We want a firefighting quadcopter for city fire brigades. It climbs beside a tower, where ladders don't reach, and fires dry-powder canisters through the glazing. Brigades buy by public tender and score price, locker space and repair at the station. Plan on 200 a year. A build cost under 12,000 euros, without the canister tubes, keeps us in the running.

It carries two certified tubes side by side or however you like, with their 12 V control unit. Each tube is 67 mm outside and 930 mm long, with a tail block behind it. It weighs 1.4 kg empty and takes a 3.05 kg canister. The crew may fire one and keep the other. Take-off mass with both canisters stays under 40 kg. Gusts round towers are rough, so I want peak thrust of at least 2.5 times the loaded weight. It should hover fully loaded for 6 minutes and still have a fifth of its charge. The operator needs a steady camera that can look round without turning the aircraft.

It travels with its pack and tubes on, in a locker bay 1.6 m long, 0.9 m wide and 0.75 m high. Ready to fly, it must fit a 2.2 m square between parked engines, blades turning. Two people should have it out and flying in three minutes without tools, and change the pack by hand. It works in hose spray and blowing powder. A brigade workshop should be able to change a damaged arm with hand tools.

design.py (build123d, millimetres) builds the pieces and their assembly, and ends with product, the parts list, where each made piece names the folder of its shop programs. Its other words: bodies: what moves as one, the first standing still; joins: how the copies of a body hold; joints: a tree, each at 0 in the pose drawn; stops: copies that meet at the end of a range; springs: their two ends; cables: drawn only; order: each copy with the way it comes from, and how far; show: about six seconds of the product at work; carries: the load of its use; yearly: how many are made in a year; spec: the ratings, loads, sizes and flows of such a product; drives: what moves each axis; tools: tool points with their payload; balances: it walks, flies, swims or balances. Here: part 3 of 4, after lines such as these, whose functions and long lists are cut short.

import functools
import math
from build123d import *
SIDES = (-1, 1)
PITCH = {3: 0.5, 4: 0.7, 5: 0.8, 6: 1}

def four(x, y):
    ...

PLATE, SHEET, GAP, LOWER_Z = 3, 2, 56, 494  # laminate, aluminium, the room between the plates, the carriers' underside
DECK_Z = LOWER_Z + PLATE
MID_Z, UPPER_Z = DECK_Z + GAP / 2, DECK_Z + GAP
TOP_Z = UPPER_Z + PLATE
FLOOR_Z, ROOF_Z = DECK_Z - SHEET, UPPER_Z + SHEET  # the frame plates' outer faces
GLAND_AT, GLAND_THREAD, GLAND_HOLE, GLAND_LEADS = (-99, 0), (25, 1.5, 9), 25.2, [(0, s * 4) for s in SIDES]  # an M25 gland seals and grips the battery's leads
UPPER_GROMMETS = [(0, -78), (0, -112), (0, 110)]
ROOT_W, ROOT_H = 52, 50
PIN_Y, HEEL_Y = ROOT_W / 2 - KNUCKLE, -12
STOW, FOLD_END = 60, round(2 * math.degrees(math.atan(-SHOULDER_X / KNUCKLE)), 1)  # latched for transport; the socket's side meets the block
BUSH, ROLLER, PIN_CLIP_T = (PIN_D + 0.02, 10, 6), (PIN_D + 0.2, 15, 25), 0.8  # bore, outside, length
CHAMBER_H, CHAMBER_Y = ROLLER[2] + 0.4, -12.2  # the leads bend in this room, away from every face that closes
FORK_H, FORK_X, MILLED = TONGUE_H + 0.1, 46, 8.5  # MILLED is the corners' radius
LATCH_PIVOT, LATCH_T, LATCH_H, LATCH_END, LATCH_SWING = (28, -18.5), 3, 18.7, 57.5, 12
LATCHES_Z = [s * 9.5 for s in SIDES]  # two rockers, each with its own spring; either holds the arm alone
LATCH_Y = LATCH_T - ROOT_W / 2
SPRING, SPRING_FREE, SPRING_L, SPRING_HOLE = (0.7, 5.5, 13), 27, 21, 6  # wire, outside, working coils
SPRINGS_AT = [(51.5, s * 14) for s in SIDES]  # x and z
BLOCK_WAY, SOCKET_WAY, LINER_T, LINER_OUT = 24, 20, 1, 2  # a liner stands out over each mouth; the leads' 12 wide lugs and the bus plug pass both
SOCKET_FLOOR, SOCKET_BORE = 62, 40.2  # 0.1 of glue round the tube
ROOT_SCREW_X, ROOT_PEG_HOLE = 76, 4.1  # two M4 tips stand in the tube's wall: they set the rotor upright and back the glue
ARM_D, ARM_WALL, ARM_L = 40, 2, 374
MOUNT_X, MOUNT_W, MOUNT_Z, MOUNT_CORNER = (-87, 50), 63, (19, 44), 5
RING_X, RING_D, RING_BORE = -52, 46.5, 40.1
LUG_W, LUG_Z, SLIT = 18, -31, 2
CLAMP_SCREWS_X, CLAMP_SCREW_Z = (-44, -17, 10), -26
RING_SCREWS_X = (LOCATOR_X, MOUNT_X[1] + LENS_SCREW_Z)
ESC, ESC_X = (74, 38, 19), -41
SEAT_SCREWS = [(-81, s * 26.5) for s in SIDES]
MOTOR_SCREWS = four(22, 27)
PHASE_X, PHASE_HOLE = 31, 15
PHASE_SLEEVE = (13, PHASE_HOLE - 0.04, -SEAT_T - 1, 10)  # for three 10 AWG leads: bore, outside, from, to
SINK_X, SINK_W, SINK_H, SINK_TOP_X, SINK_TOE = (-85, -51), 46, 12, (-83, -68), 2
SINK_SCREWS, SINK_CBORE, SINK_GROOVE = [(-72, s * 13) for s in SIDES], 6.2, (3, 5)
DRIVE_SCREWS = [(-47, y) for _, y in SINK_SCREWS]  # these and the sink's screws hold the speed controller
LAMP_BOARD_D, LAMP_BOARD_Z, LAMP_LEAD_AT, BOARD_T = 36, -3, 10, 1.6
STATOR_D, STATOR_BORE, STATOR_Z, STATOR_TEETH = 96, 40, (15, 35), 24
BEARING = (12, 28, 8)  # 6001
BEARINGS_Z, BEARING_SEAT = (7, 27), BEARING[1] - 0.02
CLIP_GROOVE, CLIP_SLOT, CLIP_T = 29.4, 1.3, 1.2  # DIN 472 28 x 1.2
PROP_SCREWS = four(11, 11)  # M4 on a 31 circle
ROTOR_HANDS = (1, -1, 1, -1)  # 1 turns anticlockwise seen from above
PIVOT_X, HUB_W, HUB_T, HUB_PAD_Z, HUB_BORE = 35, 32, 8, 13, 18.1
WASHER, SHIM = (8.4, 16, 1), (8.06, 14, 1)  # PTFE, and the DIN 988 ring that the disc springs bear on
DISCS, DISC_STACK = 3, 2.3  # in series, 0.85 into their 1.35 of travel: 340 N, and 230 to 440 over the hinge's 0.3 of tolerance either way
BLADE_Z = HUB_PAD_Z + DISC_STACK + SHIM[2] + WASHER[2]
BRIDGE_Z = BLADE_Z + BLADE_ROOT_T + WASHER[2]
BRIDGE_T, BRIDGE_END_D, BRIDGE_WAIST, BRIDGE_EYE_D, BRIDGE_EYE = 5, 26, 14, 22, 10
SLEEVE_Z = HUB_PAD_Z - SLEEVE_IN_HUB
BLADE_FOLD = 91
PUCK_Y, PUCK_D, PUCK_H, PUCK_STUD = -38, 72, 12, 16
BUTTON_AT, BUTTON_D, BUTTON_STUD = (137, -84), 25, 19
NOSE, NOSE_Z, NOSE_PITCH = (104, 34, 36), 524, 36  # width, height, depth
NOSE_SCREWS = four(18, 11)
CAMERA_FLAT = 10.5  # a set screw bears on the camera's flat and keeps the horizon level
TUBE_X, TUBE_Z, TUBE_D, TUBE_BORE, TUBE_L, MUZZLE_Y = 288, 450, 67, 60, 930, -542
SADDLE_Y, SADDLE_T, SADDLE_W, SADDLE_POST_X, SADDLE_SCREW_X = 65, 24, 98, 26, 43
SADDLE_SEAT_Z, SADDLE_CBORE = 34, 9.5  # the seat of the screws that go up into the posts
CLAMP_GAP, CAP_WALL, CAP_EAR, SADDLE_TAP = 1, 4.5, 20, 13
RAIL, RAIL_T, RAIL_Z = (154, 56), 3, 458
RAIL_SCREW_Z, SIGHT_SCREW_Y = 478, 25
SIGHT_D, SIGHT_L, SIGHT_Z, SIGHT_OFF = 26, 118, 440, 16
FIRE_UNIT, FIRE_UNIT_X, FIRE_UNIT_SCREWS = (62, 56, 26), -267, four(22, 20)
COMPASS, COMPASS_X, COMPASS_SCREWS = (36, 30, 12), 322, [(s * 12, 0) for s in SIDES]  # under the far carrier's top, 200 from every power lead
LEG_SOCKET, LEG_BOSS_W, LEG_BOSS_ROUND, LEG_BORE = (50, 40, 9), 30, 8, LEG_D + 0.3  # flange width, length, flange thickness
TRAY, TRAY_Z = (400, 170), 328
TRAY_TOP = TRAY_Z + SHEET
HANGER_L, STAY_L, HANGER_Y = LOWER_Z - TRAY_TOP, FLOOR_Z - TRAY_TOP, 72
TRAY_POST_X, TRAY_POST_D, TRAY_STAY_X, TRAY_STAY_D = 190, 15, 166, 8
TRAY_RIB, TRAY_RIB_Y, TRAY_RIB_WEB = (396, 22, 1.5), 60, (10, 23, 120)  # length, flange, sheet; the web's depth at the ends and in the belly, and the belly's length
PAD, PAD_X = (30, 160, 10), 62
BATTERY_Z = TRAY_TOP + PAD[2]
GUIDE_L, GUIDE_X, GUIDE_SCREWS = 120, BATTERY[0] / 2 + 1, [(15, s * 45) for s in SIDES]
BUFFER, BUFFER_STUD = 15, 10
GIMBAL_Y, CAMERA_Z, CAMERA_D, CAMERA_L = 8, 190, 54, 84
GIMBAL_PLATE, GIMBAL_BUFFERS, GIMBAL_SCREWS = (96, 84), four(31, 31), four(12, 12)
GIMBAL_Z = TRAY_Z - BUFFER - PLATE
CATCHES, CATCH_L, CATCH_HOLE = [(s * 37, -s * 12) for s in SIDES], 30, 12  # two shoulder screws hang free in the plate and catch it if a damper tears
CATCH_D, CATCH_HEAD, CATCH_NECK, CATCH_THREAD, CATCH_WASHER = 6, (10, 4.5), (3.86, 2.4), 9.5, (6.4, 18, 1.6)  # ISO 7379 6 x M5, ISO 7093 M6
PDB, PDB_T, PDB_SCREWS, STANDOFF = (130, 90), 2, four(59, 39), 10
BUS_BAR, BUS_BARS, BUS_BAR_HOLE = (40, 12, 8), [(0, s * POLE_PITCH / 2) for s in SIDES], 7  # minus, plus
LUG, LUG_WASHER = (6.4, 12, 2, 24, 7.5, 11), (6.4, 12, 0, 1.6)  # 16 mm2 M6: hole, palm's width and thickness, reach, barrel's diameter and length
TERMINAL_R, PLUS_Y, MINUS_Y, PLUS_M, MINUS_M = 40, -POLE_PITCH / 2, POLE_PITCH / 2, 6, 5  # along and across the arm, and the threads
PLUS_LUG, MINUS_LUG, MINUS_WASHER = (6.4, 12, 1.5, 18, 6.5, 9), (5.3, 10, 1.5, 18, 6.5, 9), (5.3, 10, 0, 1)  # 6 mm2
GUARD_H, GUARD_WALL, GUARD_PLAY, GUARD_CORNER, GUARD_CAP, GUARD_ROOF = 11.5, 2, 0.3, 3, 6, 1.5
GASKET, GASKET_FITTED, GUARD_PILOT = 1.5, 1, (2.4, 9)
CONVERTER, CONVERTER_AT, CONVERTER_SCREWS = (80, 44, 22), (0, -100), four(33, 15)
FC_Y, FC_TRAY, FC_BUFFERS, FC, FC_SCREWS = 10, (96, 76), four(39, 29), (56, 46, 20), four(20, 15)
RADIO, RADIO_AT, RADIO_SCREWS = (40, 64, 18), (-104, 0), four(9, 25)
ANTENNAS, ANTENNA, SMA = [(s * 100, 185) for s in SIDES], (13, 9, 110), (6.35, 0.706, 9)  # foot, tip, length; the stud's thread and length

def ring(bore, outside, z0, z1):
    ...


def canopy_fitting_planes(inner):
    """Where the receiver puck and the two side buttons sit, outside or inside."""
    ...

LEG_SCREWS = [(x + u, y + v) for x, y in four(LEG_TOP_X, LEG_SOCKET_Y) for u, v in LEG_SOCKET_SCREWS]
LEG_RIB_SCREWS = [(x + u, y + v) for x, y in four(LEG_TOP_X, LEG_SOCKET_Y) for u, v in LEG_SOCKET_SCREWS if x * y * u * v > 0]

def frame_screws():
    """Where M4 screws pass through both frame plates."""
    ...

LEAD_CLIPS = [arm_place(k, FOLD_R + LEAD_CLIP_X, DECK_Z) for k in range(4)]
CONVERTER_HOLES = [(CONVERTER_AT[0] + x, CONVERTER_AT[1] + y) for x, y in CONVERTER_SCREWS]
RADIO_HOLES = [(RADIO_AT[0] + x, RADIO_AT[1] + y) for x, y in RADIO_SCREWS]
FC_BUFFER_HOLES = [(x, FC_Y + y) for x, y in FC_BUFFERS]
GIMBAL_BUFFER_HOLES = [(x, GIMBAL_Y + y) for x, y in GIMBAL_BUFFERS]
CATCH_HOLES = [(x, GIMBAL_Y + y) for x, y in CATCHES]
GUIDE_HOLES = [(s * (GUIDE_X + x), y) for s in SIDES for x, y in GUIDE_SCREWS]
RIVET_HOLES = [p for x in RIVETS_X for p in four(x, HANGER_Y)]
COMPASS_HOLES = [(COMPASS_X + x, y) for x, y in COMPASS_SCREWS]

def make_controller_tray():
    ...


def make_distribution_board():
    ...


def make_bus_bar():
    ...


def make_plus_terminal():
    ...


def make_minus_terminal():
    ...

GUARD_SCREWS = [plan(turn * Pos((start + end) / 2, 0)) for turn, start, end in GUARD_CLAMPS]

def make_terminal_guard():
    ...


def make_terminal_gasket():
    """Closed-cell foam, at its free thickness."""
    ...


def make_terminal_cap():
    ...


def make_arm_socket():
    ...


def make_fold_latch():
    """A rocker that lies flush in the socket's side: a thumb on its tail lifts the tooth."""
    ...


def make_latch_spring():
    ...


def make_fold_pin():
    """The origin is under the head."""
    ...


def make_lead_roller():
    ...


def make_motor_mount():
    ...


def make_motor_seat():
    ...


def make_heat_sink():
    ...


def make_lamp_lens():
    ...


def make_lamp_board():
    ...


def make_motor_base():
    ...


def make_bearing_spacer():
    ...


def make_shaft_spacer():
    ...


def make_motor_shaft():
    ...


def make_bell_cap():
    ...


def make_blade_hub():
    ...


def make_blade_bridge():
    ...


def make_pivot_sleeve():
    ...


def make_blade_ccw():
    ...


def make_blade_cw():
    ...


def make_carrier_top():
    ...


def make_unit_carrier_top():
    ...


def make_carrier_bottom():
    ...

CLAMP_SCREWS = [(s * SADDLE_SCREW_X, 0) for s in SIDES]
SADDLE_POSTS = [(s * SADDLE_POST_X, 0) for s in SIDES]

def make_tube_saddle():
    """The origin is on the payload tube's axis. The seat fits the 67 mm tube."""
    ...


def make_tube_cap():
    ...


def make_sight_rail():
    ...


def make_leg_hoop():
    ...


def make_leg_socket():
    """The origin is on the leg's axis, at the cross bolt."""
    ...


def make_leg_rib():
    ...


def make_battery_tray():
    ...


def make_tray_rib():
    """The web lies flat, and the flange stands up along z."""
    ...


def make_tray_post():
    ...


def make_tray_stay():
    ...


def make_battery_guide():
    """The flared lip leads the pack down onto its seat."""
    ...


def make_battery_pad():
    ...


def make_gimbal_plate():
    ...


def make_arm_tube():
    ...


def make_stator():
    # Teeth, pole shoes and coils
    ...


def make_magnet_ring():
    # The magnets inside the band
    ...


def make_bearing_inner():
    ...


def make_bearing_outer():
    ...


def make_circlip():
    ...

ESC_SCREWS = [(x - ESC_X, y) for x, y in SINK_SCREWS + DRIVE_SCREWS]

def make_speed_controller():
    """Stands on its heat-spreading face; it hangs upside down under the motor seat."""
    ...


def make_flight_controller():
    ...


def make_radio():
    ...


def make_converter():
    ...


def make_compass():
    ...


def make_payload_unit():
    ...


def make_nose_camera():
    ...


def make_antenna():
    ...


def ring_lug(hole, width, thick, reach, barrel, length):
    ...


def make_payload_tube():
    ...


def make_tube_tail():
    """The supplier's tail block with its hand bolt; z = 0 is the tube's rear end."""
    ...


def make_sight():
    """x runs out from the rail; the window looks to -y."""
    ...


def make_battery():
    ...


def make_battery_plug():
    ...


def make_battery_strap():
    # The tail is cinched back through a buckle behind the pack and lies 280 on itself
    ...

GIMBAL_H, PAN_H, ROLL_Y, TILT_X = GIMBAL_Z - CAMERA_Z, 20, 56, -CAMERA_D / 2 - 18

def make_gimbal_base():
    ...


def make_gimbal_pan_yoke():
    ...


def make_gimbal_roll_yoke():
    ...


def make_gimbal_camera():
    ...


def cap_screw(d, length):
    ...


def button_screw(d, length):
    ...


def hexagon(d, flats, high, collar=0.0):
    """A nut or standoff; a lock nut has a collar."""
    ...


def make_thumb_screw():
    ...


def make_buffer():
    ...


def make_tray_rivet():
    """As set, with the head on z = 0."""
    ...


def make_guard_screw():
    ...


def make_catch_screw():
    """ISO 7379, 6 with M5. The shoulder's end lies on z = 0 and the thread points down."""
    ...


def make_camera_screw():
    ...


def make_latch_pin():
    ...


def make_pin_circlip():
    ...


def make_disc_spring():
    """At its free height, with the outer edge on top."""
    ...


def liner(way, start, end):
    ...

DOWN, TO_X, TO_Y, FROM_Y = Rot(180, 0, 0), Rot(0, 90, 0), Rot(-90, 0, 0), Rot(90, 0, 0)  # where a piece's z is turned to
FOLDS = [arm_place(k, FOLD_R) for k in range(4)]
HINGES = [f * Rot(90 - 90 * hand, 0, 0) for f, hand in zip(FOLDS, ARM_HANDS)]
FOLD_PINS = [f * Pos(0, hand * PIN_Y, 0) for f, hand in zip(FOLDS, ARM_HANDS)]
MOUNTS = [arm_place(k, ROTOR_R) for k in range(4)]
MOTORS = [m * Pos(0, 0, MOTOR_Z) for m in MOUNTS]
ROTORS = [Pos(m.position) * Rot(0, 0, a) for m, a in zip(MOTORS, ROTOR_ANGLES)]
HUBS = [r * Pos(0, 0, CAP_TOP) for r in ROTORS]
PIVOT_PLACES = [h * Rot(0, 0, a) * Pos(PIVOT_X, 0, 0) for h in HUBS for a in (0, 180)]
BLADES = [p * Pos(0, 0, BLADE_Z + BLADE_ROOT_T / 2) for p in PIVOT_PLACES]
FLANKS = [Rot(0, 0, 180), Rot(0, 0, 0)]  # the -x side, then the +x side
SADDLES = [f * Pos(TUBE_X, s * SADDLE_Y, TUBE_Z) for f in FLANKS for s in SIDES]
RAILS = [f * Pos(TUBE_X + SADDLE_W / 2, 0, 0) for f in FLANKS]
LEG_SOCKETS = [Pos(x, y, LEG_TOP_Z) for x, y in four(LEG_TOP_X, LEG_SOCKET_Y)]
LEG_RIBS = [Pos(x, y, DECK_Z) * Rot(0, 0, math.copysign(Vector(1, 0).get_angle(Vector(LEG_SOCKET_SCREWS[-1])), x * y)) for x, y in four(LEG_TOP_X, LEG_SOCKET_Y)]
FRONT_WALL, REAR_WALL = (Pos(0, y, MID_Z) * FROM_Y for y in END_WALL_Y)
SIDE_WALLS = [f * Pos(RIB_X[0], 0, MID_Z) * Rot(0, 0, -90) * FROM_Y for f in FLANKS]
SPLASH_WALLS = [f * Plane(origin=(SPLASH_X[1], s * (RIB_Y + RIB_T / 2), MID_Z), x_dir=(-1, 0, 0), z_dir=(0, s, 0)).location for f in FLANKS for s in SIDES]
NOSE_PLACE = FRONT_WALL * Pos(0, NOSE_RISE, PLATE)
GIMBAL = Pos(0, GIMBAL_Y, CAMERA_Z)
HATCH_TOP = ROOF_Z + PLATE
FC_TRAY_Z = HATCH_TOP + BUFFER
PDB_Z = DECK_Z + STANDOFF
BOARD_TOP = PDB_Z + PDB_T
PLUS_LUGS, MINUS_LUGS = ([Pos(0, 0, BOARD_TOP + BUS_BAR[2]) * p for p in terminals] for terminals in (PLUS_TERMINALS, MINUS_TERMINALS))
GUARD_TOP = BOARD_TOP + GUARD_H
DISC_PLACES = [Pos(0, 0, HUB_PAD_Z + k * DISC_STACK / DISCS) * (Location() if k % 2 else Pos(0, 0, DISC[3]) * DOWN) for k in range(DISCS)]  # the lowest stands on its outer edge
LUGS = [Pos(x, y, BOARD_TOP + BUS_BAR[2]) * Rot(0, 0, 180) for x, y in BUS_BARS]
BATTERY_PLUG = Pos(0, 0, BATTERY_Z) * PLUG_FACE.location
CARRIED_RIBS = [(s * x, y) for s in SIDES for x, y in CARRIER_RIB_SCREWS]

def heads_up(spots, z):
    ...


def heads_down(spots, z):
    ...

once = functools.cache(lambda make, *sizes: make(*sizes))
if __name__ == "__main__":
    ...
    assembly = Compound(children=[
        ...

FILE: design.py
        NOSE_PLACE * make_nose_camera(),  # Nose camera-1
        NOSE_PLACE * Pos(0, -CAMERA_FLAT - 6, NOSE[2] / 2) * FROM_Y * make_camera_screw(),  # Camera screw-1
        *[NOSE_PLACE * p * cap_screw(3, 10) for p in heads_down(NOSE_SCREWS, -PLATE)],  # Nose screw
        Pos(0, 0, PDB_Z) * make_distribution_board(),  # Distribution board-1
        *[p * once(make_bus_bar) for p in heads_up(BUS_BARS, BOARD_TOP)],  # Bus bar
        *[p * once(ring_lug, *LUG) for p in LUGS],  # Battery lug
        *[p * Pos(0, 0, -BUS_BAR[2]) * once(make_plus_terminal) for p in PLUS_LUGS],  # Plus terminal
        *[p * Pos(0, 0, -BUS_BAR[2]) * once(make_minus_terminal) for p in MINUS_LUGS],  # Minus terminal
        *[p * once(ring_lug, *PLUS_LUG) for p in PLUS_LUGS],  # Plus lug
        *[p * once(ring_lug, *MINUS_LUG) for p in MINUS_LUGS],  # Minus lug
        *[p * Pos(0, 0, lug[2]) * once(ring, *LUG_WASHER) for places, lug in ((LUGS, LUG), (PLUS_LUGS, PLUS_LUG)) for p in places],  # Lug washer
        *[p * Pos(0, 0, lug[2] + LUG_WASHER[3]) * button_screw(PLUS_M, 10) for places, lug in ((LUGS, LUG), (PLUS_LUGS, PLUS_LUG)) for p in places],  # Lug screw
        *[p * Pos(0, 0, MINUS_LUG[2]) * once(ring, *MINUS_WASHER) for p in MINUS_LUGS],  # Minus washer
        *[p * Pos(0, 0, MINUS_LUG[2] + MINUS_WASHER[3]) * button_screw(MINUS_M, 10) for p in MINUS_LUGS],  # Minus screw
        Pos(0, 0, BOARD_TOP) * make_terminal_guard(),  # Terminal guard-1
        Pos(0, 0, GUARD_TOP - GASKET_FITTED) * make_terminal_gasket(),  # Terminal gasket-1
        Pos(0, 0, GUARD_TOP) * make_terminal_cap(),  # Terminal cap-1
        *[p * once(make_guard_screw) for p in heads_up(GUARD_SCREWS, GUARD_TOP + GUARD_CAP)],  # Guard screw
        *[p * hexagon(3, 5.5, STANDOFF) for p in heads_up(PDB_SCREWS, DECK_Z)],  # Standoff
        *[p * button_screw(3, 6) for p in heads_down(PDB_SCREWS, FLOOR_Z) + heads_up(PDB_SCREWS, BOARD_TOP)],  # Board screw
        Pos(*CONVERTER_AT, DECK_Z) * make_converter(),  # Converter-1
        Pos(*RADIO_AT, ROOF_Z) * make_radio(),  # Radio-1
        *[p * once(make_antenna) for p in heads_up(ANTENNAS, FLOOR_Z)],  # Antenna
        *[p * hexagon(SMA[0], 8, 2) for p in heads_up(ANTENNAS, DECK_Z)],  # Antenna nut
        Pos(0, FC_Y, FC_TRAY_Z) * make_controller_tray(),  # Controller tray-1
        Pos(0, FC_Y, FC_TRAY_Z + PLATE) * make_flight_controller(),  # Flight controller-1
        Pos(FIRE_UNIT_X, 0, TOP_Z) * make_payload_unit(),  # Payload unit-1
        Pos(COMPASS_X, 0, UPPER_Z) * DOWN * make_compass(),  # Compass-1
        *[p * button_screw(3, 8) for p in heads_down(CONVERTER_HOLES, FLOOR_Z) + heads_down(RADIO_HOLES, UPPER_Z)],  # Unit screw

        *[Pos(0, FC_Y) * p * button_screw(3, 8) for p in heads_down(FC_SCREWS, FC_TRAY_Z)],  # Unit screw
        *[Pos(FIRE_UNIT_X, 0) * p * button_screw(3, 8) for p in heads_down(FIRE_UNIT_SCREWS, UPPER_Z)],  # Unit screw
        *[Pos(0, GIMBAL_Y) * p * button_screw(3, 8) for p in heads_up(GIMBAL_SCREWS, GIMBAL_Z + PLATE)],  # Unit screw
        *[p * button_screw(3, 8) for p in heads_up(COMPASS_HOLES, TOP_Z)],  # Unit screw
        *[p * once(make_buffer) for p in heads_up(FC_BUFFER_HOLES, HATCH_TOP)],  # Controller damper
        *[p * once(make_buffer) for p in heads_up(GIMBAL_BUFFER_HOLES, TRAY_Z - BUFFER)],  # Damper
        *[p * hexagon(4, 7, 3.2, 1.8) for p in heads_down(FC_BUFFER_HOLES, ROOF_Z) + heads_up(FC_BUFFER_HOLES, FC_TRAY_Z + PLATE)],  # Damper nut
        *[p * hexagon(4, 7, 3.2, 1.8) for p in heads_down(GIMBAL_BUFFER_HOLES, GIMBAL_Z) + heads_up(GIMBAL_BUFFER_HOLES, TRAY_TOP)],  # Damper nut
        *[p * once(make_catch_screw) for p in heads_down(CATCH_HOLES, TRAY_Z)],  # Catch screw
        *[p * once(ring, *CATCH_WASHER[:2], 0, CATCH_WASHER[2]) for p in heads_up(CATCH_HOLES, TRAY_Z - CATCH_L)],  # Catch washer
        *[p * hexagon(5, 8, 4.7, 1.5) for p in heads_up(CATCH_HOLES, TRAY_TOP)],  # Catch nut
        *[f * Pos(0, 0, LOWER_Z) * once(make_carrier_bottom) for f in FLANKS],  # Carrier bottom
        FLANKS[0] * Pos(0, 0, UPPER_Z) * make_unit_carrier_top(),  # Unit carrier top-1
        FLANKS[1] * Pos(0, 0, UPPER_Z) * make_carrier_top(),  # Carrier top-1
        *[p * once(make_tube_saddle) for p in SADDLES],  # Tube saddle
        *[s * p * cap_screw(5, 20) for s in SADDLES for p in heads_down(SADDLE_POSTS, SADDLE_SEAT_Z)],  # Saddle screw
        *[p * once(make_tube_cap) for p in SADDLES],  # Tube cap
        *[s * p * cap_screw(5, 30) for s in SADDLES for p in heads_down(CLAMP_SCREWS, -CLAMP_GAP - CAP_EAR)],  # Cap screw
        *[Pos(s * TUBE_X, MUZZLE_Y, TUBE_Z) * TO_Y * once(make_payload_tube) for s in SIDES],  # Payload tube
        *[Pos(s * TUBE_X, MUZZLE_Y + TUBE_L, TUBE_Z) * TO_Y * once(make_tube_tail) for s in SIDES],  # Tube tail
        *[r * Pos(0, 0, RAIL_Z) * Plane.YZ.location * once(make_sight_rail) for r in RAILS],  # Sight rail
        *[Pos(s * (TUBE_X + SADDLE_W / 2 + RAIL_T), 0, SIGHT_Z) * Rot(0, 90 - 90 * s, 0) * once(make_sight) for s in SIDES],  # Sight
        *[r * Pos(RAIL_T, s * SADDLE_Y, RAIL_SCREW_Z) * TO_X * cap_screw(4, 10) for r in RAILS for s in SIDES],  # Rail screw
        *[r * Pos(0, s * SIGHT_SCREW_Y, SIGHT_Z) * TO_X * DOWN * button_screw(4, 10) for r in RAILS for s in SIDES],  # Sight screw
        *[f * once(make_leg_hoop) for f in FLANKS],  # Leg hoop
        *[p * once(make_leg_socket) for p in LEG_SOCKETS],  # Leg socket
        *[p * once(make_leg_rib) for p in LEG_RIBS],  # Leg rib
        *[p * cap_screw(4, 20) for p in heads_down(LEG_SCREWS, FLOOR_Z - LEG_SOCKET[2])],  # Socket screw
        *[p * hexagon(4, 7, 3.2, 1.8) for p in heads_up([p for p in LEG_SCREWS if p not in LEG_RIB_SCREWS], DECK_Z)],  # Socket nut
        *[p * TO_X * Pos(0, 0, LEG_BOSS_W / 2) * cap_screw(5, 40) for p in LEG_SOCKETS],  # Leg bolt
        *[p * TO_X * DOWN * Pos(0, 0, LEG_BOSS_W / 2) * hexagon(5, 8, 4.7, 1.5) for p in LEG_SOCKETS],  # Leg nut
        Pos(0, 0, TRAY_Z) * make_battery_tray(),  # Battery tray-1
        *[f * Pos(0, TRAY_RIB_Y, TRAY_Z) * TO_Y * once(make_tray_rib) for f in FLANKS],  # Tray rib
        *[p * once(make_tray_rivet) for p in heads_up(RIVET_HOLES, TRAY_TOP)],  # Tray rivet
        *[p * once(make_tray_post) for p in heads_up(four(TRAY_POST_X, HANGER_Y), TRAY_TOP)],  # Tray post
        *[p * once(make_tray_stay) for p in heads_up(four(TRAY_STAY_X, HANGER_Y), TRAY_TOP)],  # Tray stay
        *[p * button_screw(5, 10) for p in heads_up(four(TRAY_POST_X, HANGER_Y), DECK_Z)],  # Hanger screw
        *[p * button_screw(5, 12) for p in heads_down(four(TRAY_POST_X, HANGER_Y), TRAY_Z - TRAY_RIB[2])],  # Tray screw
        *[p * button_screw(4, 10) for p in heads_up(four(TRAY_STAY_X, HANGER_Y), DECK_Z)],  # Stay screw
        *[p * once(make_thumb_screw) for p in heads_down(four(TRAY_STAY_X, HANGER_Y), TRAY_Z - TRAY_RIB[2])],  # Thumb screw
        *[f * Pos(GUIDE_X, 0, TRAY_TOP) * once(make_battery_guide) for f in FLANKS],  # Battery guide
        *[p * button_screw(4, 12) for p in heads_up(GUIDE_HOLES, TRAY_TOP + SHEET)],  # Guide screw
        *[p * hexagon(4, 7, 3.2, 1.8) for p in heads_down(GUIDE_HOLES, TRAY_Z)],  # Guide nut
        *[Pos(s * PAD_X, 0, TRAY_TOP) * once(make_battery_pad) for s in SIDES],  # Battery pad
        Pos(0, 0, BATTERY_Z) * make_battery(),  # Battery-1
        Pos(0, 0, BATTERY_Z) * make_battery_strap(),  # Battery strap-1
        BATTERY_PLUG * make_battery_plug(),  # Battery plug-1
        Pos(0, GIMBAL_Y, GIMBAL_Z) * make_gimbal_plate(),  # Gimbal plate-1
        GIMBAL * make_gimbal_base(),  # Gimbal base-1
        GIMBAL * make_gimbal_pan_yoke(),  # Gimbal pan yoke-1
        GIMBAL * make_gimbal_roll_yoke(),  # Gimbal roll yoke-1
        GIMBAL * make_gimbal_camera(),  # Gimbal camera-1
        *[p * once(make_arm_socket) for p in HINGES],  # Arm socket
        *[p * TO_X * once(liner, SOCKET_WAY, FORK_X, SOCKET_FLOOR) for p in FOLDS],  # Socket liner
        *[p * Pos(0, 0, ROOT_H / 2) * once(make_fold_pin) for p in FOLD_PINS],  # Fold pin
        *[p * Pos(0, 0, -ROOT_H / 2 - PIN_CLIP_T) * Rot(0, 0, 90) * once(make_pin_circlip) for p in FOLD_PINS],  # Pin circlip
        *[p * Pos(0, 0, -CHAMBER_H / 2) * once(make_lead_roller) for p in FOLD_PINS],  # Lead roller
        *[p * Pos(0, 0, z) * once(make_fold_latch) for p in HINGES for z in LATCHES_Z],  # Fold latch
        *[p * Pos(*LATCH_PIVOT, -ROOT_H / 2) * once(make_latch_pin) for p in HINGES],  # Latch pin
        *[p * Pos(x, LATCH_Y, z) * TO_Y * once(make_latch_spring) for p in HINGES for x, z in SPRINGS_AT],  # Latch spring
        *[p * Pos(SOCKET_FLOOR, 0, 0) * once(make_arm_tube) for p in FOLDS],  # Arm tube
        *[p * Pos(ROOT_SCREW_X, 0, 0) * side * Pos(0, 0, ROOT_W / 2) * button_screw(4, 8) for p in FOLDS for side in (FROM_Y, TO_Y)],  # Root screw
        *[p * once(make_motor_mount) for p in MOUNTS],  # Motor mount
        *[p * Pos(x, -LUG_W / 2, CLAMP_SCREW_Z) * FROM_Y * cap_screw(4, 16) for p in MOUNTS for x in CLAMP_SCREWS_X],  # Clamp screw
        *[p * Pos(RING_SCREWS_X[0], -RING_D / 2, 0) * FROM_Y * button_screw(3, 5) for p in MOUNTS],  # Locating screw
        *[p * Pos(RING_SCREWS_X[1], -RING_D / 2, 0) * FROM_Y * button_screw(3, 5) for p in MOUNTS],  # Lens screw
        *[p * Pos(0, 0, MOUNT_Z[1]) * once(make_motor_seat) for p in MOUNTS],  # Motor seat
        *[m * p * button_screw(3, 10) for m in MOTORS for p in heads_up(SEAT_SCREWS, 0)],  # Seat screw
        *[p * Pos(ESC_X, 0, MOUNT_Z[1]) * DOWN * once(make_speed_controller) for p in MOUNTS],  # Speed controller
        *[p * once(make_heat_sink) for p in MOTORS],  # Heat sink
        *[m * p * cap_screw(3, 14) for m in MOTORS for p in heads_up(SINK_SCREWS, SINK_H / 2)],  # Sink screw
        *[m * p * button_screw(3, 8) for m in MOTORS for p in heads_up(DRIVE_SCREWS, 0)],  # Controller screw
        *[p * Pos(MOUNT_X[1], 0, 0) * TO_X * once(make_lamp_lens) for p in MOUNTS],  # Lamp lens
        *[p * Pos(MOUNT_X[1] + LAMP_BOARD_Z - BOARD_T, 0, 0) * TO_X * once(make_lamp_board) for p in MOUNTS],  # Lamp board
        *[p * once(make_motor_base) for p in MOTORS],  # Motor base
        *[m * p * cap_screw(4, 35) for m in MOUNTS for p in heads_down(MOTOR_SCREWS, MOUNT_Z[0])],  # Motor screw
        *[p * Pos(PHASE_X, 0, 0) * once(ring, *PHASE_SLEEVE) for p in MOTORS],  # Phase sleeve
        *[p * once(make_stator) for p in MOTORS],  # Stator
        *[p * Pos(0, 0, z) * once(make_bearing_outer) for p in MOTORS for z in BEARINGS_Z],  # Bearing outer ring
        *[p * Pos(0, 0, z) * once(make_bearing_inner) for p in ROTORS for z in BEARINGS_Z],  # Bearing inner ring
        *[p * Pos(0, 0, BEARINGS_Z[0] + BEARING[2]) * once(make_bearing_spacer) for p in MOTORS],  # Bearing spacer
        *[p * Pos(0, 0, BEARINGS_Z[0] + BEARING[2]) * once(make_shaft_spacer) for p in ROTORS],  # Shaft spacer
        *[p * Pos(0, 0, BEARINGS_Z[0] - CLIP_T) * once(make_circlip) for p in MOTORS],  # Circlip
        *[p * once(make_motor_shaft) for p in ROTORS],  # Motor shaft
        *[p * once(make_bell_cap) for p in ROTORS],  # Bell cap
        *[p * once(make_magnet_ring) for p in ROTORS],  # Magnet ring
        *[p * Pos(0, 0, BEARINGS_Z[0]) * DOWN * once(ring, 5.3, 15, 0, 1.2) for p in ROTORS],  # Shaft washer
        *[p * Pos(0, 0, BEARINGS_Z[0] - 1.2) * DOWN * button_screw(5, 10) for p in ROTORS],  # Shaft screw
        *[p * once(make_blade_hub) for p in HUBS],  # Blade hub
        *[h * p * cap_screw(4, 14) for h in HUBS for p in heads_up(PROP_SCREWS, HUB_T)],  # Hub screw
        *[p * Pos(0, 0, SLEEVE_Z) * once(make_pivot_sleeve) for p in PIVOT_PLACES],  # Pivot sleeve
        *[p * disc * once(make_disc_spring) for p in PIVOT_PLACES for disc in DISC_PLACES],  # Disc spring
        *[p * Pos(0, 0, HUB_PAD_Z + DISC_STACK) * once(ring, *SHIM[:2], 0, SHIM[2]) for p in PIVOT_PLACES],  # Disc washer
        *[p * Pos(0, 0, z - WASHER[2]) * once(ring, *WASHER[:2], 0, WASHER[2]) for p in PIVOT_PLACES for z in (BLADE_Z, BRIDGE_Z)],  # Blade washer
        *[p * make_blade_ccw() for k, p in enumerate(BLADES) if ROTOR_HANDS[k // 2] > 0],  # Blade CCW
        *[p * make_blade_cw() for k, p in enumerate(BLADES) if ROTOR_HANDS[k // 2] < 0],  # Blade CW
        *[p * Pos(0, 0, BRIDGE_Z) * once(make_blade_bridge) for p in HUBS],  # Blade bridge
        *[p * Pos(0, 0, BRIDGE_Z + BRIDGE_T) * cap_screw(5, 30) for p in PIVOT_PLACES],  # Pivot screw
    ])


# ================================================================ The product
def made(folder, material, finish, **more):
    return {"folder": folder, "material": material, "finish": finish, **more}


def bought(name, finish, grams, material, *threads, **more):
    return {"bought": name, "finish": finish, "grams": grams, "material": material, **({"threads": list(threads)} if threads else {}), **more}


def female(d, spots, z0, z1, pitch=None):
    return [{"male": False, "d": d, "pitch": pitch or PITCH[d], "from": [x, y, z0], "to": [x, y, z1]} for x, y in spots]


def male(d, pitch, z0, z1):
    return {"male": True, "d": d, "pitch": pitch, "from": [0, 0, z0], "to": [0, 0, z1]}


LAMINATE, AL6061, AL7075, AL5052 = "phenolic laminate", "aluminium 6061-T6", "aluminium 7075-T6", "aluminium 5052-H32"
CARBON, DARK, BLACK_PAINT = "#2b2c31 plastic", "#303034 plastic", "#27282c paint"
BLACK, ORANGE, COPPER_RED = (f"{colour} anodised aluminium" for colour in ("#2a2b2f", "#e2641e", "#cf5a26"))
MOTOR_KIT = "frameless brushless outrunner motor 9620, 100 KV, 14S, 12 N m peak"
GIMBAL_UNIT = "three-axis gimbal with brushless servo motors and 1080p camera, pans 180 degrees each way, 12 V 8 W"
TUBE_UNIT = "dry-powder canister tube 67 x 930 with tail block, 12 V contacts"
PUCK_UNIT = "GNSS receiver and compass puck with arming button, 5 V 1 W"
BLADE_SET = "folding propeller blade 36 x 12, {}, carbon-epoxy laminate with a bonded steel bush, balanced in pairs, rated 4500 rpm"
MOUNT_STUDS = [male(4, PITCH[4], 0, -BUFFER_STUD), male(4, PITCH[4], BUFFER, BUFFER + BUFFER_STUD)]
STEEL, BLACK_STEEL = {"finish": "stainless steel"}, {"finish": "blackened steel"}

PIECES = {
    "Lower plate": made("lower_plate", AL7075, BLACK), "Upper plate": made("upper_plate", AL7075, BLACK), "Hatch": made("hatch", LAMINATE, CARBON),
    "Front wall": made("front_wall", LAMINATE, CARBON), "Side wall": made("side_wall", LAMINATE, CARBON), "Rear wall": made("rear_wall", LAMINATE, CARBON),
    "Splash wall": made("splash_wall", AL5052, BLACK), "Tray rib": made("tray_rib", AL5052, BLACK),
    "Canopy post": made("canopy_post", AL6061, BLACK), "Spacer post": made("spacer_post", AL6061, BLACK),
    "Carrier rib": made("carrier_rib", AL6061, BLACK), "Leg rib": made("leg_rib", AL6061, BLACK), "Wall post": made("wall_post", AL6061, BLACK),
    "Root block": made("root_block", AL7075, BLACK), "Fold pin": made("fold_pin", "stainless steel 420", "stainless steel"), "Fold latch": made("fold_latch", AL7075, BLACK),
    "Latch spring": made("latch_spring", "stainless steel 304", "stainless steel"), "Lead roller": made("lead_roller", "acetal (POM)", "black plastic"),
    "Bus bar": made("bus_bar", "copper", "tin"), "Plus terminal": made("plus_terminal", "copper", "tin"), "Minus terminal": made("minus_terminal", "copper", "tin"),
    "Terminal guard": made("terminal_guard", "PA12", DARK), "Terminal cap": made("terminal_cap", "PA12", DARK), "Terminal gasket": made("terminal_gasket", "foam", "black rubber"),
    "Canopy": made("canopy", "ABS", "#ee6f1c paint"), "Nose housing": made("nose_housing", AL6061, BLACK),
    "Distribution board": made("distribution_board", "FR4", "green plastic"), "Controller tray": made("controller_tray", LAMINATE, CARBON),
    "Carrier bottom": made("carrier_bottom", LAMINATE, CARBON), "Carrier top": made("carrier_top", LAMINATE, CARBON), "Unit carrier top": made("unit_carrier_top", LAMINATE, CARBON),
    "Tube saddle": made("tube_saddle", AL6061, BLACK), "Tube cap": made("tube_cap", AL6061, BLACK), "Sight rail": made("sight_rail", AL5052, BLACK),
    "Leg hoop": made("leg_hoop", AL6061, BLACK_PAINT), "Leg socket": made("leg_socket", AL6061, BLACK),
    "Battery tray": made("battery_tray", AL7075, BLACK), "Tray post": made("tray_post", AL6061, BLACK), "Tray stay": made("tray_stay", AL6061, BLACK),
    "Battery guide": made("battery_guide", AL5052, BLACK), "Battery pad": made("battery_pad", "rubber EPDM", "black rubber"),
    "Gimbal plate": made("gimbal_plate", LAMINATE, CARBON), "Arm socket": made("arm_socket", AL7075, BLACK),
    "Motor mount": made("motor_mount", AL6061, ORANGE),
    "Motor seat": made("motor_seat", AL5052, ORANGE), "Heat sink": made("heat_sink", AL6061, "aluminium"),
    "Lamp lens": made("lamp_lens", "PC", "#f0ece2 plastic"), "Lamp board": made("lamp_board", "FR4", "white plastic"),
    "Motor base": made("motor_base", AL6061, ORANGE), "Bearing spacer": made("bearing_spacer", AL6061, "aluminium"), "Shaft spacer": made("shaft_spacer", AL6061, "aluminium"),
    "Motor shaft": made("motor_shaft", "stainless steel 303", "stainless steel"), "Bell cap": made("bell_cap", AL6061, COPPER_RED),
    "Blade hub": made("blade_hub", AL7075, BLACK), "Blade bridge": made("blade_bridge", AL7075, BLACK),
    "Pivot sleeve": made("pivot_sleeve", "stainless steel 420", "stainless steel"),

    "Blade CCW": bought(BLADE_SET.format("anticlockwise"), "#3b3c41 plastic", 110, "carbon fibre epoxy"),
    "Blade CW": bought(BLADE_SET.format("clockwise"), "#3b3c41 plastic", 110, "carbon fibre epoxy"),
    "Arm tube": bought(f"carbon fibre tube 40 x 36 x {ARM_L}, roll-wrapped, drilled in one jig", "#2e2f33 plastic", 138, "carbon fibre epoxy"),
    "Stator": bought(MOTOR_KIT, "copper", 560, "electrical steel and copper"), "Magnet ring": bought(MOTOR_KIT, "#36373b paint", 240, "steel and neodymium"),
    "Bearing outer ring": {"bought": "BEARING 6001"}, "Bearing inner ring": {"bought": "BEARING 6001"},
    "Circlip": bought("bore circlip DIN 472 28 x 1.2, groove 29.4 x 1.3", "blackened spring steel", 1.8, "spring steel"),
    "Speed controller": bought("brushless speed controller 14S 65 V 110 A, 150 A peak, potted, with 12 V lamp output", DARK, 110, "aluminium and epoxy", *female(3, ESC_SCREWS, 0, 7)),
    "Flight controller": bought("flight controller with inertial unit and barometer, 5 V 3 W", DARK, 90, "aluminium", *female(3, FC_SCREWS, 0, 7)),
    "Radio": bought("2.4 GHz control and video radio with two antenna ports, 12 V 5 W", "#55585e paint", 75, "aluminium", *female(3, RADIO_SCREWS, 0, 7)),
    "Antenna": bought("2.4 GHz dipole antenna 110 long, SMA bulkhead foot with coaxial lead", DARK, 14, "ABS", male(*SMA[:2], 0, SMA[2])),
    "Antenna nut": bought("SMA panel nut 1/4-36", "nickel", 0.5, "brass", *female(SMA[0], [(0, 0)], 0, 2, SMA[1])),
    "Plus lug": bought("crimped copper tube lug for 10 AWG, M6 hole", "tin", 3, "copper, tinned"),
    "Minus lug": bought("crimped copper tube lug for 10 AWG, M5 hole", "tin", 2.8, "copper, tinned"),
    "Battery lug": bought("crimped copper tube lug for 6 AWG, M6 hole", "tin", 4.9, "copper, tinned"),
    "Converter": bought("DC-DC converter 65 V to 12 V 10 A and 5 V 5 A, fused outputs, potted", "aluminium", 140, "aluminium", *female(3, CONVERTER_SCREWS, 0, 7)),
    "Payload unit": bought("payload control unit with safety key, 12 V, two channels", DARK, 120, "ABS", *female(3, FIRE_UNIT_SCREWS, 0, 7)),
    "Compass": bought("three-axis compass on the CAN bus, sealed, 5 V 0.2 W", DARK, 20, "ASA", *female(3, COMPASS_SCREWS, 0, 7)),
    "Receiver puck": bought(PUCK_UNIT, DARK, 55, "ASA", male(PUCK_STUD, 1, 0, -12)), "Arming button": bought(PUCK_UNIT, "#f2c078 plastic", 5, "PC"),
    "Puck nut": bought("panel nut M16 x 1", "nickel", 4, "brass", *female(PUCK_STUD, [(0, 0)], 0, 4, 1)),
    "Side button": bought("panel push button 19 mm, momentary, 5 A, lit 12 V", "#f3dfae plastic", 16, "stainless steel", male(BUTTON_STUD, 1, 0, -12)),
    "Button nut": bought("panel nut M19 x 1", "nickel", 3, "brass", *female(BUTTON_STUD, [(0, 0)], 0, 3, 1)),
    "Nose lamp": bought("LED spot lamp 22 mm, 12 V 3 W, sealed", "#f5f3ea plastic", 22, "aluminium"),
    "Nose camera": bought("pilot camera 22 mm, 1080p, 12 V 2 W, sealed", "#1c1c1f plastic", 28, "aluminium"),
    "Payload tube": bought(TUBE_UNIT, "#2c2c31 plastic", 1050, "carbon fibre epoxy"), "Tube tail": bought(TUBE_UNIT, BLACK, 350, "aluminium"),
    "Sight": bought("aiming sight 26 x 118, 12 V 1 W", BLACK, 110, "aluminium",
                    *[{"male": False, "d": 4, "pitch": PITCH[4], "from": [0, s * SIGHT_SCREW_Y, 0], "to": [8, s * SIGHT_SCREW_Y, 0]} for s in SIDES]),
    "Battery": bought("smart lithium polymer battery in a hard case, 14S 53.2 V 20 Ah, with protection, thermistor and power switch", "#f1f0ec plastic", 6800, "lithium polymer"),
    "Battery plug": bought("keyed anti-spark battery plug, 500 A peak", "#c8402a plastic", 45, "PA6"),
    "Battery strap": bought("hook-and-loop cinch strap with buckle, 25 x 2 x 1000", "#3a3338 fabric", 38, "fabric", flexible=True),
    "Gimbal base": bought(GIMBAL_UNIT, DARK, 90, "aluminium", *female(3, GIMBAL_SCREWS, GIMBAL_H, GIMBAL_H - 7)),
    "Gimbal pan yoke": bought(GIMBAL_UNIT, DARK, 120, "aluminium"), "Gimbal roll yoke": bought(GIMBAL_UNIT, DARK, 85, "aluminium"),
    "Gimbal camera": bought(GIMBAL_UNIT, DARK, 157, "aluminium"),
    # On these the gimbal and the flight controller each float at 14 Hz, under half the rotors' 32 Hz in hover
    "Damper": bought("soft silicone vibration mount 15 x 15 M4, two studs 10 mm, 1 N/mm", "black rubber", 7, "silicone rubber on steel plates", *MOUNT_STUDS),
    "Controller damper": bought("silicone gel vibration mount 15 x 15 M4, two studs 10 mm, 0.25 N/mm", "black rubber", 7, "silicone rubber on steel plates", *MOUNT_STUDS),
    "Grommet": bought("rubber grommet for a 20 mm hole, 20 x 15, 2 mm panel", "black rubber", 1.99, "rubber", flexible=True),
    "Wall grommet": bought("rubber grommet for a 12 mm hole, 12 x 8, 3 mm panel", "black rubber", 1.03, "rubber", flexible=True),
    "Gland": bought("cable gland M25 x 1.5, nylon, IP68, with a seal for two 7 mm leads", DARK, 21, "PA6", male(*GLAND_THREAD[:2], 0, -GLAND_THREAD[2])),
    "Gland nut": bought("locknut M25 x 1.5, nylon", DARK, 2.8, "PA6", *female(GLAND_THREAD[0], [(0, 0)], 0, 6, GLAND_THREAD[1])),
    "Tray rivet": bought("blind rivet 4 x 8, dome, aluminium, grip 3 to 5", "aluminium", 0.7, "aluminium AlMg3.5", set=True),
    "Lead clip": bought("rubber-lined cable clamp for a 12 mm bundle, one M5 screw", "zinc steel", 7.4, "zinc steel"),
    "Phase sleeve": bought("silicone insulating sleeve 15 x 13, 14 long", "black rubber", 0.7, "silicone"),
    "Block liner": bought("polyamide cable sleeve 24 x 22, 76.5 long", "black plastic", 5.6, "PA12"), "Socket liner": bought("polyamide cable sleeve 20 x 18, 20 long", "black plastic", 1.2, "PA12"),
    "Standoff": bought("stainless board spacer M3 x 10, tapped through", "stainless steel", 1.6, "stainless steel", *female(3, [(0, 0)], 0, STANDOFF / 2), *female(3, [(0, 0)], STANDOFF, STANDOFF / 2)),
    "Thumb screw": bought("knurled thumb screw M4 x 10, with collar, head 16 x 9.5", "blackened steel", 8, "steel", male(4, PITCH[4], 0, -10)),
    "Fold bush": bought("wrapped composite bush 8 x 10 x 6", "tin-plated steel", 1.3, "mild steel strip with sintered bronze and PTFE lining"),
    "Pin circlip": bought("shaft circlip DIN 471 8 x 0.8, groove 7.6 x 0.9", "blackened spring steel", 0.235, "spring steel", flexible=True),
    "Latch pin": {"bought": "ISO2338 6x50", **STEEL}, "Lug washer": {"bought": "ISO7089 M6", **STEEL}, "Minus washer": {"bought": "ISO7089 M5", **STEEL},
    "Disc washer": bought("shim ring 8 x 14 x 1, stainless, DIN 988", "stainless steel", 0.814, "stainless steel"), "Guard screw": {"bought": "TAPPING 2.9x13", **STEEL},
    "Disc spring": bought("disc spring DIN 2093 B, 16 x 8.2 x 0.6, 410 N", "stainless steel", 0.7, "stainless spring steel 301", flexible=True),
    "Catch screw": bought(f"shoulder screw 6 x {CATCH_L}, M5, ISO 7379, 12.9", "blackened steel", 10.4, "alloy steel 12.9", male(5, PITCH[5], -CATCH_NECK[1], -CATCH_THREAD)),
    "Catch washer": bought("large or penny washer ISO7093 M6, 18 x 1.6, zinc steel", "zinc steel", 2.79, "mild steel"),
    "Blade washer": bought("PTFE thrust washer 8.4 x 16 x 1", "white plastic", 0.3, "PTFE"),
    "Shaft washer": bought("large washer DIN 9021 M5, 5.3 x 15 x 1.2", "stainless steel", 1.4, "stainless steel"),
    **{name: {"bought": f"ISO10511 M{d}", **STEEL} for name, d in {"Leg nut": 5, "Clip nut": 5, "Catch nut": 5, "Guide nut": 4, "Damper nut": 4, "Socket nut": 4}.items()},
    # Every screw that has no lock nut goes in with medium thread locker
    **{name: {"bought": size, **BLACK_STEEL} for name, size in {
        "Lower screw": "ISO7380 M4x10", "Upper screw": "ISO7380 M4x10", "Post screw": "ISO7380 M5x10", "Saddle screw": "ISO4762 M5x20", "Cap screw": "ISO4762 M5x30",
        "Clamp screw": "ISO4762 M4x16", "Locating screw": "ISO7380 M3x5", "Lens screw": "ISO7380 M3x5", "Hub screw": "ISO4762 M4x14", "Hanger screw": "ISO7380 M5x10", "Stay screw": "ISO7380 M4x10",
        "Leg bolt": "ISO4762 M5x40", "Hatch screw": "ISO7380 M5x12", "Guide screw": "ISO7380 M4x12", "Sight screw": "ISO7380 M4x10", "Root screw": "ISO7380 M4x8", "Wall screw": "ISO7380 M3x8",
        "Splash screw": "ISO7380 M3x8", "Tray screw": "ISO7380 M5x12"}.items()},
    **{name: {"bought": size, **STEEL} for name, size in {
        "Canopy screw": "ISO7380 M3x10", "Nose screw": "ISO4762 M3x10", "Board screw": "ISO7380 M3x6", "Unit screw": "ISO7380 M3x8", "Controller screw": "ISO7380 M3x8",
        "Rail screw": "ISO4762 M4x10", "Socket screw": "ISO4762 M4x20", "Seat screw": "ISO7380 M3x10", "Sink screw": "ISO4762 M3x14", "Motor screw": "ISO4762 M4x35",
        "Clip screw": "ISO7380 M5x12", "Shaft screw": "ISO7380 M5x10", "Pivot screw": "ISO4762 M5x30", "Lug screw": "ISO7380 M6x10", "Minus screw": "ISO7380 M5x10", "Camera screw": "ISO4026 M3x6"}.items()},
}


def n(name, *numbers):
    return [f"{name}-{k}" for k in numbers]


def span(name, first, last):
    return n(name, *range(first, last + 1))


def share(name, k, each=1):
    """The copies that belong to number k of several alike groups."""
    return span(name, k * each + 1, (k + 1) * each)


def point(place, *p):
    return [round(v, 3) for v in (place * Pos(*p)).position]


def way(place, *d):
    return [round(v, 5) for v in (place * Pos(*d)).position - place.position]


CORNERS = ("front right", "front left", "rear left", "rear right")  # as the pilot sees them
BLADE_NAMES = n("Blade CCW", 1, 2) + n("Blade CW", 1, 2) + n("Blade CCW", 3, 4) + n("Blade CW", 3, 4)
ARM_PIECES = {"Arm socket": 1, "Socket liner": 1, "Fold pin": 1, "Pin circlip": 1, "Lead roller": 1, "Latch pin": 1, "Latch spring": 2, "Arm tube": 1, "Root screw": 2,
              "Motor mount": 1, "Clamp screw": 3, "Locating screw": 1, "Motor seat": 1, "Seat screw": 2, "Speed controller": 1,
              "Heat sink": 1, "Sink screw": 2, "Controller screw": 2, "Lamp lens": 1, "Lens screw": 1, "Lamp board": 1, "Motor base": 1, "Motor screw": 4, "Phase sleeve": 1, "Stator": 1, "Bearing outer ring": 2, "Bearing spacer": 1, "Circlip": 1}
ROTOR_PIECES = {"Bell cap": 1, "Motor shaft": 1, "Magnet ring": 1, "Bearing inner ring": 2, "Shaft spacer": 1, "Shaft washer": 1, "Shaft screw": 1, "Blade hub": 1, "Hub screw": 4,
                "Pivot sleeve": 2, "Disc spring": 2 * DISCS, "Disc washer": 2, "Blade washer": 4, "Blade bridge": 1, "Pivot screw": 2}
TERMINAL_NAMES = span("Bus bar", 1, 2) + span("Plus terminal", 1, 4) + span("Minus terminal", 1, 4)
UP, UNDER, FRONT, BACK = [0, 0, 1], [0, 0, -1], [0, -1, 0], [0, 1, 0]

BODIES = {"frame": ["Lower plate-1"], "pan yoke": ["Gimbal pan yoke-1"], "roll yoke": ["Gimbal roll yoke-1"], "camera": ["Gimbal camera-1"]}
JOINS = [["Battery strap-1", "Battery-1", "tie"], ["Battery strap-1", "Battery tray-1", "tie"],  # cinched tight and shut by its hook-and-loop tape
         ["Battery plug-1", "Battery-1", "press"],  # pushed in by hand and held by its sprung contacts
         *[[c, "Distribution board-1", "solder"] for c in TERMINAL_NAMES],
         ["Terminal guard-1", "Distribution board-1", "glue"],  # bedded in sealant all round each cell
         *[[f"Wall grommet-{k}", f"Side wall-{k}", "snap"] for k in (1, 2)],
         *[[f"Tray rivet-{k + 1}", f"Tray rib-{1 + (y > 0)}", "stake"] for k, (_, y) in enumerate(RIVET_HOLES)],
         *[[pad, "Battery tray-1", "glue"] for pad in n("Battery pad", 1, 2)],
         *[[f"Tube cap-{k + 1}", f"Payload tube-{k // 2 + 1}", "clamp"] for k in range(4)],
         *[[f"Tube tail-{k}", f"Payload tube-{k}", "clamp"] for k in (1, 2)],  # the two come as one unit, fastened in the supplier's own way
         *[[f"Grommet-{k + 1}", f"{plate}-1", "snap"] for k, plate in enumerate(("Lower plate", *["Upper plate"] * len(UPPER_GROMMETS), "Battery tray"))]]
JOINTS = [{"name": "camera pan", "type": "hinge", "on": "frame", "moves": "pan yoke", "at": point(GIMBAL, 0, 0, GIMBAL_H - PAN_H), "axis": UP, "range": [-180, 180]},
          {"name": "camera roll", "type": "hinge", "on": "pan yoke", "moves": "roll yoke", "at": point(GIMBAL, 0, ROLL_Y + 8, 0), "axis": BACK, "range": [-45, 45]},
          {"name": "camera tilt", "type": "hinge", "on": "roll yoke", "moves": "camera", "at": point(GIMBAL, -CAMERA_D / 2, 0, 0), "axis": [-1, 0, 0], "range": [-110, 60]}]
DRIVES = [{"joint": f"camera {axis}", "by": [f"Gimbal {a}-1", f"Gimbal {b}-1"], "rated": 0.1, "peak": 0.2, "speed": 180}
          for axis, a, b in (("pan", "base", "pan yoke"), ("roll", "pan yoke", "roll yoke"), ("tilt", "roll yoke", "camera"))]
STOPS, SPRINGS = [], []

for k, corner in enumerate(CORNERS):
    one = lambda name, k=k: f"{name}-{k + 1}"
    BODIES[f"{corner} arm"] = [c for name, each in ARM_PIECES.items() for c in share(name, k, each)]
    BODIES[f"{corner} rotor"] = [c for name, each in ROTOR_PIECES.items() for c in share(name, k, each)]
    locks = [f"{corner} lock {i + 1}" for i in range(len(LATCHES_Z))]
    JOINS += [[one(a), one(b), how] for a, b, how in (
        ("Arm tube", "Arm socket", "glue"), ("Motor mount", "Arm tube", "clamp"), ("Block liner", "Root block", "glue"), ("Socket liner", "Arm socket", "glue"), ("Pin circlip", "Fold pin", "snap"),
        ("Latch pin", "Arm socket", "press"), ("Lamp board", "Lamp lens", "glue"), ("Phase sleeve", "Motor base", "glue"), ("Stator", "Motor base", "glue"),
        ("Magnet ring", "Bell cap", "glue"), ("Motor shaft", "Bell cap", "press"), ("Circlip", "Motor base", "snap"))]
    # A wrapped bush is sold 0.03 to 0.06 over its seat and is drawn as fitted
    JOINS += [[c, one(seat), "press"] for name, seat in (("Fold bush", "Root block"), ("Bearing outer ring", "Motor base")) for c in share(name, k, 2)]
    JOINTS += [{"name": f"{corner} fold", "type": "hinge", "on": "frame", "moves": f"{corner} arm", "at": point(HINGES[k], 0, PIN_Y, 0), "axis": way(HINGES[k], *UP),
                "range": [0, FOLD_END], "after": dict.fromkeys(locks, LATCH_SWING), "holds_by": [share("Fold latch", k, 2)[0], one("Root block")]},
               {"name": f"{corner} rotor", "type": "hinge", "on": f"{corner} arm", "moves": f"{corner} rotor", "at": point(MOTORS[k], 0, 0, sum(STATOR_Z) / 2), "axis": [0, 0, ROTOR_HANDS[k]]}]
    STOPS += [{"joint": f"{corner} fold", "at": end, "between": [one("Arm socket"), one("Root block")]} for end in (0, FOLD_END)]
    for lock, latch, spring, z, (x, spring_z) in zip(locks, share("Fold latch", k, 2), share("Latch spring", k, 2), LATCHES_Z, SPRINGS_AT):
        BODIES[lock] = [latch]
        JOINTS.append({"name": lock, "type": "hinge", "on": f"{corner} arm", "moves": lock, "at": point(HINGES[k], *LATCH_PIVOT, z), "axis": way(HINGES[k], *UP), "range": [0, LATCH_SWING]})
        STOPS += [{"joint": lock, "at": end, "between": [latch, one(other)]} for end, other in ((0, "Root block"), (LATCH_SWING, "Arm socket"))]
        SPRINGS.append({"copy": spring, "from": [lock, point(HINGES[k], x, LATCH_Y, spring_z)], "to": [f"{corner} arm", point(HINGES[k], x, LATCH_Y + SPRING_L, spring_z)]})
    DRIVES.append({"joint": f"{corner} rotor", "by": [one("Stator"), one("Magnet ring")], "rated": 5, "peak": 12, "speed": 4000 * 6})
    for b in (2 * k, 2 * k + 1):
        name = f"{corner} blade {b % 2 + 1}"
        BODIES[name] = [BLADE_NAMES[b]]
        # The disc springs press the root between its two washers: 0.23 to 0.44 N m of drag, whatever the screw's torque
        JOINTS.append({"name": name, "type": "hinge", "on": f"{corner} rotor", "moves": name, "at": point(BLADES[b], 0, 0, 0), "axis": UP,
                       "range": [-BLADE_FOLD, BLADE_FOLD], "holds_by": [f"Blade washer-{2 * b + 2}", BLADE_NAMES[b]]})
        STOPS += [{"joint": name, "at": s * BLADE_FOLD, "between": [BLADE_NAMES[b], one("Blade hub")]} for s in SIDES]


# ---- Order of assembly
def put(copies, come=None, travel=40, **more):
    return {"put": [copies] if isinstance(copies, str) else copies, **({"from": come, "travel": travel} if come else {}), **more}


def group(name, steps, come, travel):
    return [{"group": name, "steps": steps}, put(f"@{name}", come, travel)]


def leg_steps(k):
    steps = [put(f"Leg hoop-{k + 1}")]
    for i, come in ((2 * k + 1, BACK), (2 * k + 2, FRONT)):
        steps += [put(f"Leg socket-{i}", come, 45), put(f"Leg bolt-{i}", [1, 0, 0], 40), put(f"Leg nut-{i}", [-1, 0, 0], 12)]
    return group(f"leg {k + 1}", steps, UNDER, 60)


def arm_steps(k):
    one = lambda name: f"{name}-{k + 1}"
    out, left, right = way(FOLDS[k], 1, 0, 0), way(FOLDS[k], 0, 1, 0), way(FOLDS[k], 0, -1, 0)
    bearing = lambda i: [f"Bearing outer ring-{2 * k + i}", f"Bearing inner ring-{2 * k + i}"]
    bell = [put(one("Bell cap")), put(one("Motor shaft"), UP, 45), put(one("Magnet ring"), UNDER, 30)]
    motor = [put(one("Motor base")), put(bearing(2), UNDER, 40), put(one("Bearing spacer"), UNDER, 32), put(one("Shaft spacer"), UNDER, 32), put(bearing(1), UNDER, 20), put(one("Circlip"), UNDER, 12),
             put(one("Phase sleeve"), UNDER, 15), put(one("Stator"), UP, 30), *group(f"bell {k + 1}", bell, UP, 40), put(one("Shaft washer"), UNDER, 12), put(one("Shaft screw"), UNDER, 20)]
    seat = [put(one("Motor seat")), put(one("Speed controller"), UNDER, 10), put(one("Heat sink"), UP, 10), put(share("Sink screw", k, 2) + share("Controller screw", k, 2), UP, 25)]
    lamp = [put(one("Lamp lens")), put(one("Lamp board"), [-v for v in out], 14)]
    arm = [put(one("Arm socket")), put(one("Socket liner"), out, 100), put(one("Arm tube"), out, 80), put(f"Root screw-{2 * k + 1}", right, 12), put(f"Root screw-{2 * k + 2}", left, 12),
           put(one("Motor mount"), out, 110), put(one("Locating screw"), right, 16), put(share("Clamp screw", k, 3), right, 40),
           *group(f"seat {k + 1}", seat, UP, 25), put(share("Seat screw", k, 2), UP, 25), *group(f"motor {k + 1}", motor, UP, 20),
           put(share("Motor screw", k, 4), UNDER, 90), *group(f"lamp {k + 1}", lamp, out, 16), put(one("Lens screw"), right, 16)]
    pin_side, latch_side = way(HINGES[k], 0, 1, 0), way(HINGES[k], 0, -1, 0)
    return [*group(f"arm {k + 1}", arm, out, 55), put(one("Lead roller"), pin_side, 22), put(one("Fold pin"), UP, 60), put(one("Pin circlip"), UNDER, 10),
            put(share("Latch spring", k, 2), latch_side, 30), *[put(c, latch_side, 16) for c in share("Fold latch", k, 2)], put(one("Latch pin"), UP, 55)]


def block_steps(k):
    steps = [put(f"Root block-{k + 1}"), put(f"Block liner-{k + 1}", way(FOLDS[k], -1, 0, 0), 80), put(f"Fold bush-{2 * k + 1}", UNDER, 18), put(f"Fold bush-{2 * k + 2}", UP, 18)]
    return group(f"root {k + 1}", steps, UP, 10)


def rib_steps(k):
    out = way(SPLASH_WALLS[k], *UP)
    return group(f"rib {k + 1}", [put(f"Carrier rib-{k + 1}"), put(f"Splash wall-{k + 1}", out, 10), put(share("Splash screw", k, 2), out, 50)], UP, 60)


def wall_steps(k):
    return group(f"wall {k + 1}", [put(f"Side wall-{k + 1}"), put(f"Wall grommet-{k + 1}", way(SIDE_WALLS[k], *UP), 10)], UP, 60)


def sight_steps(k):
    out = [SIDES[k], 0, 0]
    steps = [put(f"Sight rail-{k + 1}"), put(f"Sight-{k + 1}", out, 10), put(share("Sight screw", k, 2), [-SIDES[k], 0, 0], 14)]
    return [*group(f"sight {k + 1}", steps, out, 20), put(share("Rail screw", k, 2), out, 40)]


FRAME_SCREWS = len(frame_screws())
NOSE_STEPS = [put("Nose housing-1"), put(n("Nose lamp", 1, 2) + ["Nose camera-1"], BACK, 48), put("Camera screw-1", UNDER, 10), put("Front wall-1", BACK, 10), put(span("Nose screw", 1, 4), BACK, 14)]
BOARD_STEPS = [put("Distribution board-1"), put(TERMINAL_NAMES, UP, 12), put("Terminal guard-1", UP, 12)]
CONTROLLER_STEPS = [put("Controller tray-1"), put("Flight controller-1", UP, 10), put(span("Unit screw", 9, 12), UNDER, 12)]
DECK_STEPS = [put("Upper plate-1"), put(span("Grommet", 2, 4), UP, 10), put("Radio-1", UP, 10), put(span("Unit screw", 5, 8), UNDER, 12)]
HATCH_STEPS = [put("Hatch-1"), put(span("Controller damper", 1, 4), UP, 15), put(span("Damper nut", 1, 4), UNDER, 12), *group("controller", CONTROLLER_STEPS, UP, 20), put(span("Damper nut", 5, 8), UP, 30)]
UNIT_STEPS = [put("Unit carrier top-1"), put("Payload unit-1", UP, 10), put(span("Unit screw", 13, 16), UNDER, 12)]
COMPASS_STEPS = [put("Carrier top-1"), put("Compass-1", UNDER, 10), put(span("Unit screw", 21, 22), UP, 12)]
GIMBAL_STEPS = [put(["Gimbal base-1", "Gimbal pan yoke-1", "Gimbal roll yoke-1", "Gimbal camera-1"]), put("Gimbal plate-1", UP, 10), put(span("Unit screw", 17, 20), UP, 12),
                put(span("Damper", 1, 4), UP, 15), put(span("Damper nut", 9, 12), UNDER, 12)]
TRAY_STEPS = [put("Battery tray-1"), put(n("Tray rib", 1, 2), UNDER, 10), put(span("Tray rivet", 1, len(RIVET_HOLES)), UP, 30),
              put("Grommet-5", UP, 10), put(n("Battery guide", 1, 2) + n("Battery pad", 1, 2), UP, 25), put(span("Guide screw", 1, 4), UP, 35),
              put(span("Guide nut", 1, 4), UNDER, 12), *group("gimbal", GIMBAL_STEPS, UNDER, 20), put(span("Damper nut", 13, 16), UP, 30),
              *[step for k, s in enumerate(SIDES) for step in ({"group": f"catch {k + 1}", "steps": [put(f"Catch screw-{k + 1}"), put(f"Catch washer-{k + 1}", UP, 42)]},
                                                               put(f"@catch {k + 1}", path=[[0, 0, -41], [s * 190, 0, 0]]))], put(n("Catch nut", 1, 2), UP, 30)]
CANOPY_STEPS = [put("Canopy-1"), put(["Receiver puck-1", "Arming button-1"], UP, 40), put("Puck nut-1", UNDER, 20),
                *[step for k, p in enumerate(canopy_fitting_planes(False)[1:]) for step in (put(f"Side button-{k + 1}", list(p.z_dir), 30), put(f"Button nut-{k + 1}", list(-p.z_dir), 25))]]
ORDER = [
    put("Lower plate-1"), put("Grommet-1", UP, 10), put("Gland-1", UNDER, 12), put("Gland nut-1", UP, 12),  # the gland comes on the battery's leads, threaded on before their lugs are crimped
    *[step for k in range(4) for step in block_steps(k) + rib_steps(k)],
    put(span("Canopy post", 1, 6) + span("Wall post", 1, 4) + span("Spacer post", 9, 12) + span("Standoff", 1, 4) + ["Converter-1"], UP, 60),
    put(span("Lower screw", 1, FRAME_SCREWS) + span("Post screw", 1, 8) + span("Board screw", 1, 4) + span("Unit screw", 1, 4), UNDER, 15),
    *wall_steps(0), *wall_steps(1), put("Rear wall-1", UP, 60), *[put(share("Wall screw", k + 1, 4), way(p, *UP), 12) for k, p in enumerate((*SIDE_WALLS, REAR_WALL))],
    *group("board", BOARD_STEPS, UP, 60), put(span("Board screw", 5, 8), UP, 60), *[put(span(name, 1, 2), UP, 60) for name in ("Battery lug", "Lug washer", "Lug screw")],
    put(n("Carrier bottom", 1, 2), UNDER, 15), put(span("Lower screw", FRAME_SCREWS + 1, FRAME_SCREWS + 8), UNDER, 15),
    put(span("Spacer post", 1, 8), UP, 60), put(span("Tube saddle", 1, 4), UNDER, 15), put(span("Saddle screw", 1, 8), UNDER, 60),
    put(span("Leg rib", 1, 4), UP, 60), *leg_steps(0), *leg_steps(1), put(span("Socket screw", 1, 16), UNDER, 30), put(span("Socket nut", 1, 8), UP, 60),
    put(span("Tray post", 1, 4) + span("Tray stay", 1, 4), UNDER, 20), put(span("Hanger screw", 1, 4) + span("Stay screw", 1, 4), UP, 70),
    put(span("Antenna", 1, 2), UNDER, 15), put(span("Antenna nut", 1, 2), UP, 60),
    *group("deck", DECK_STEPS, UP, 20), *group("near carrier top", UNIT_STEPS, UP, 20), *group("far carrier top", COMPASS_STEPS, UP, 20),
    put(span("Upper screw", 1, FRAME_SCREWS + len(LEG_RIB_SCREWS + CARRIED_RIBS)) + span("Post screw", 9, 20), UP, 50),
    *[step for k in range(4) for step in arm_steps(k)],  # each comes wired and tested, and is hung on the closed frame; its leads are drawn in through the hatch's opening
    *[put(f"Lead clip-{k + 1}", path=[[0, 0, 30], way(p, -65, 0, 0), [0, 0, 40]]) for k, p in enumerate(LEAD_CLIPS)], put(span("Clip screw", 1, 4), UP, 70), put(span("Clip nut", 1, 4), UNDER, 15),
    put(span("Plus lug", 1, 4) + span("Minus lug", 1, 4), UP, 60), put(span("Lug washer", 3, 6) + span("Minus washer", 1, 4), UP, 60), put(span("Lug screw", 3, 6) + span("Minus screw", 1, 4), UP, 60),
    put("Terminal gasket-1", UP, 60), put("Terminal cap-1", UP, 60), put(span("Guard screw", 1, len(GUARD_SCREWS)), UP, 60),
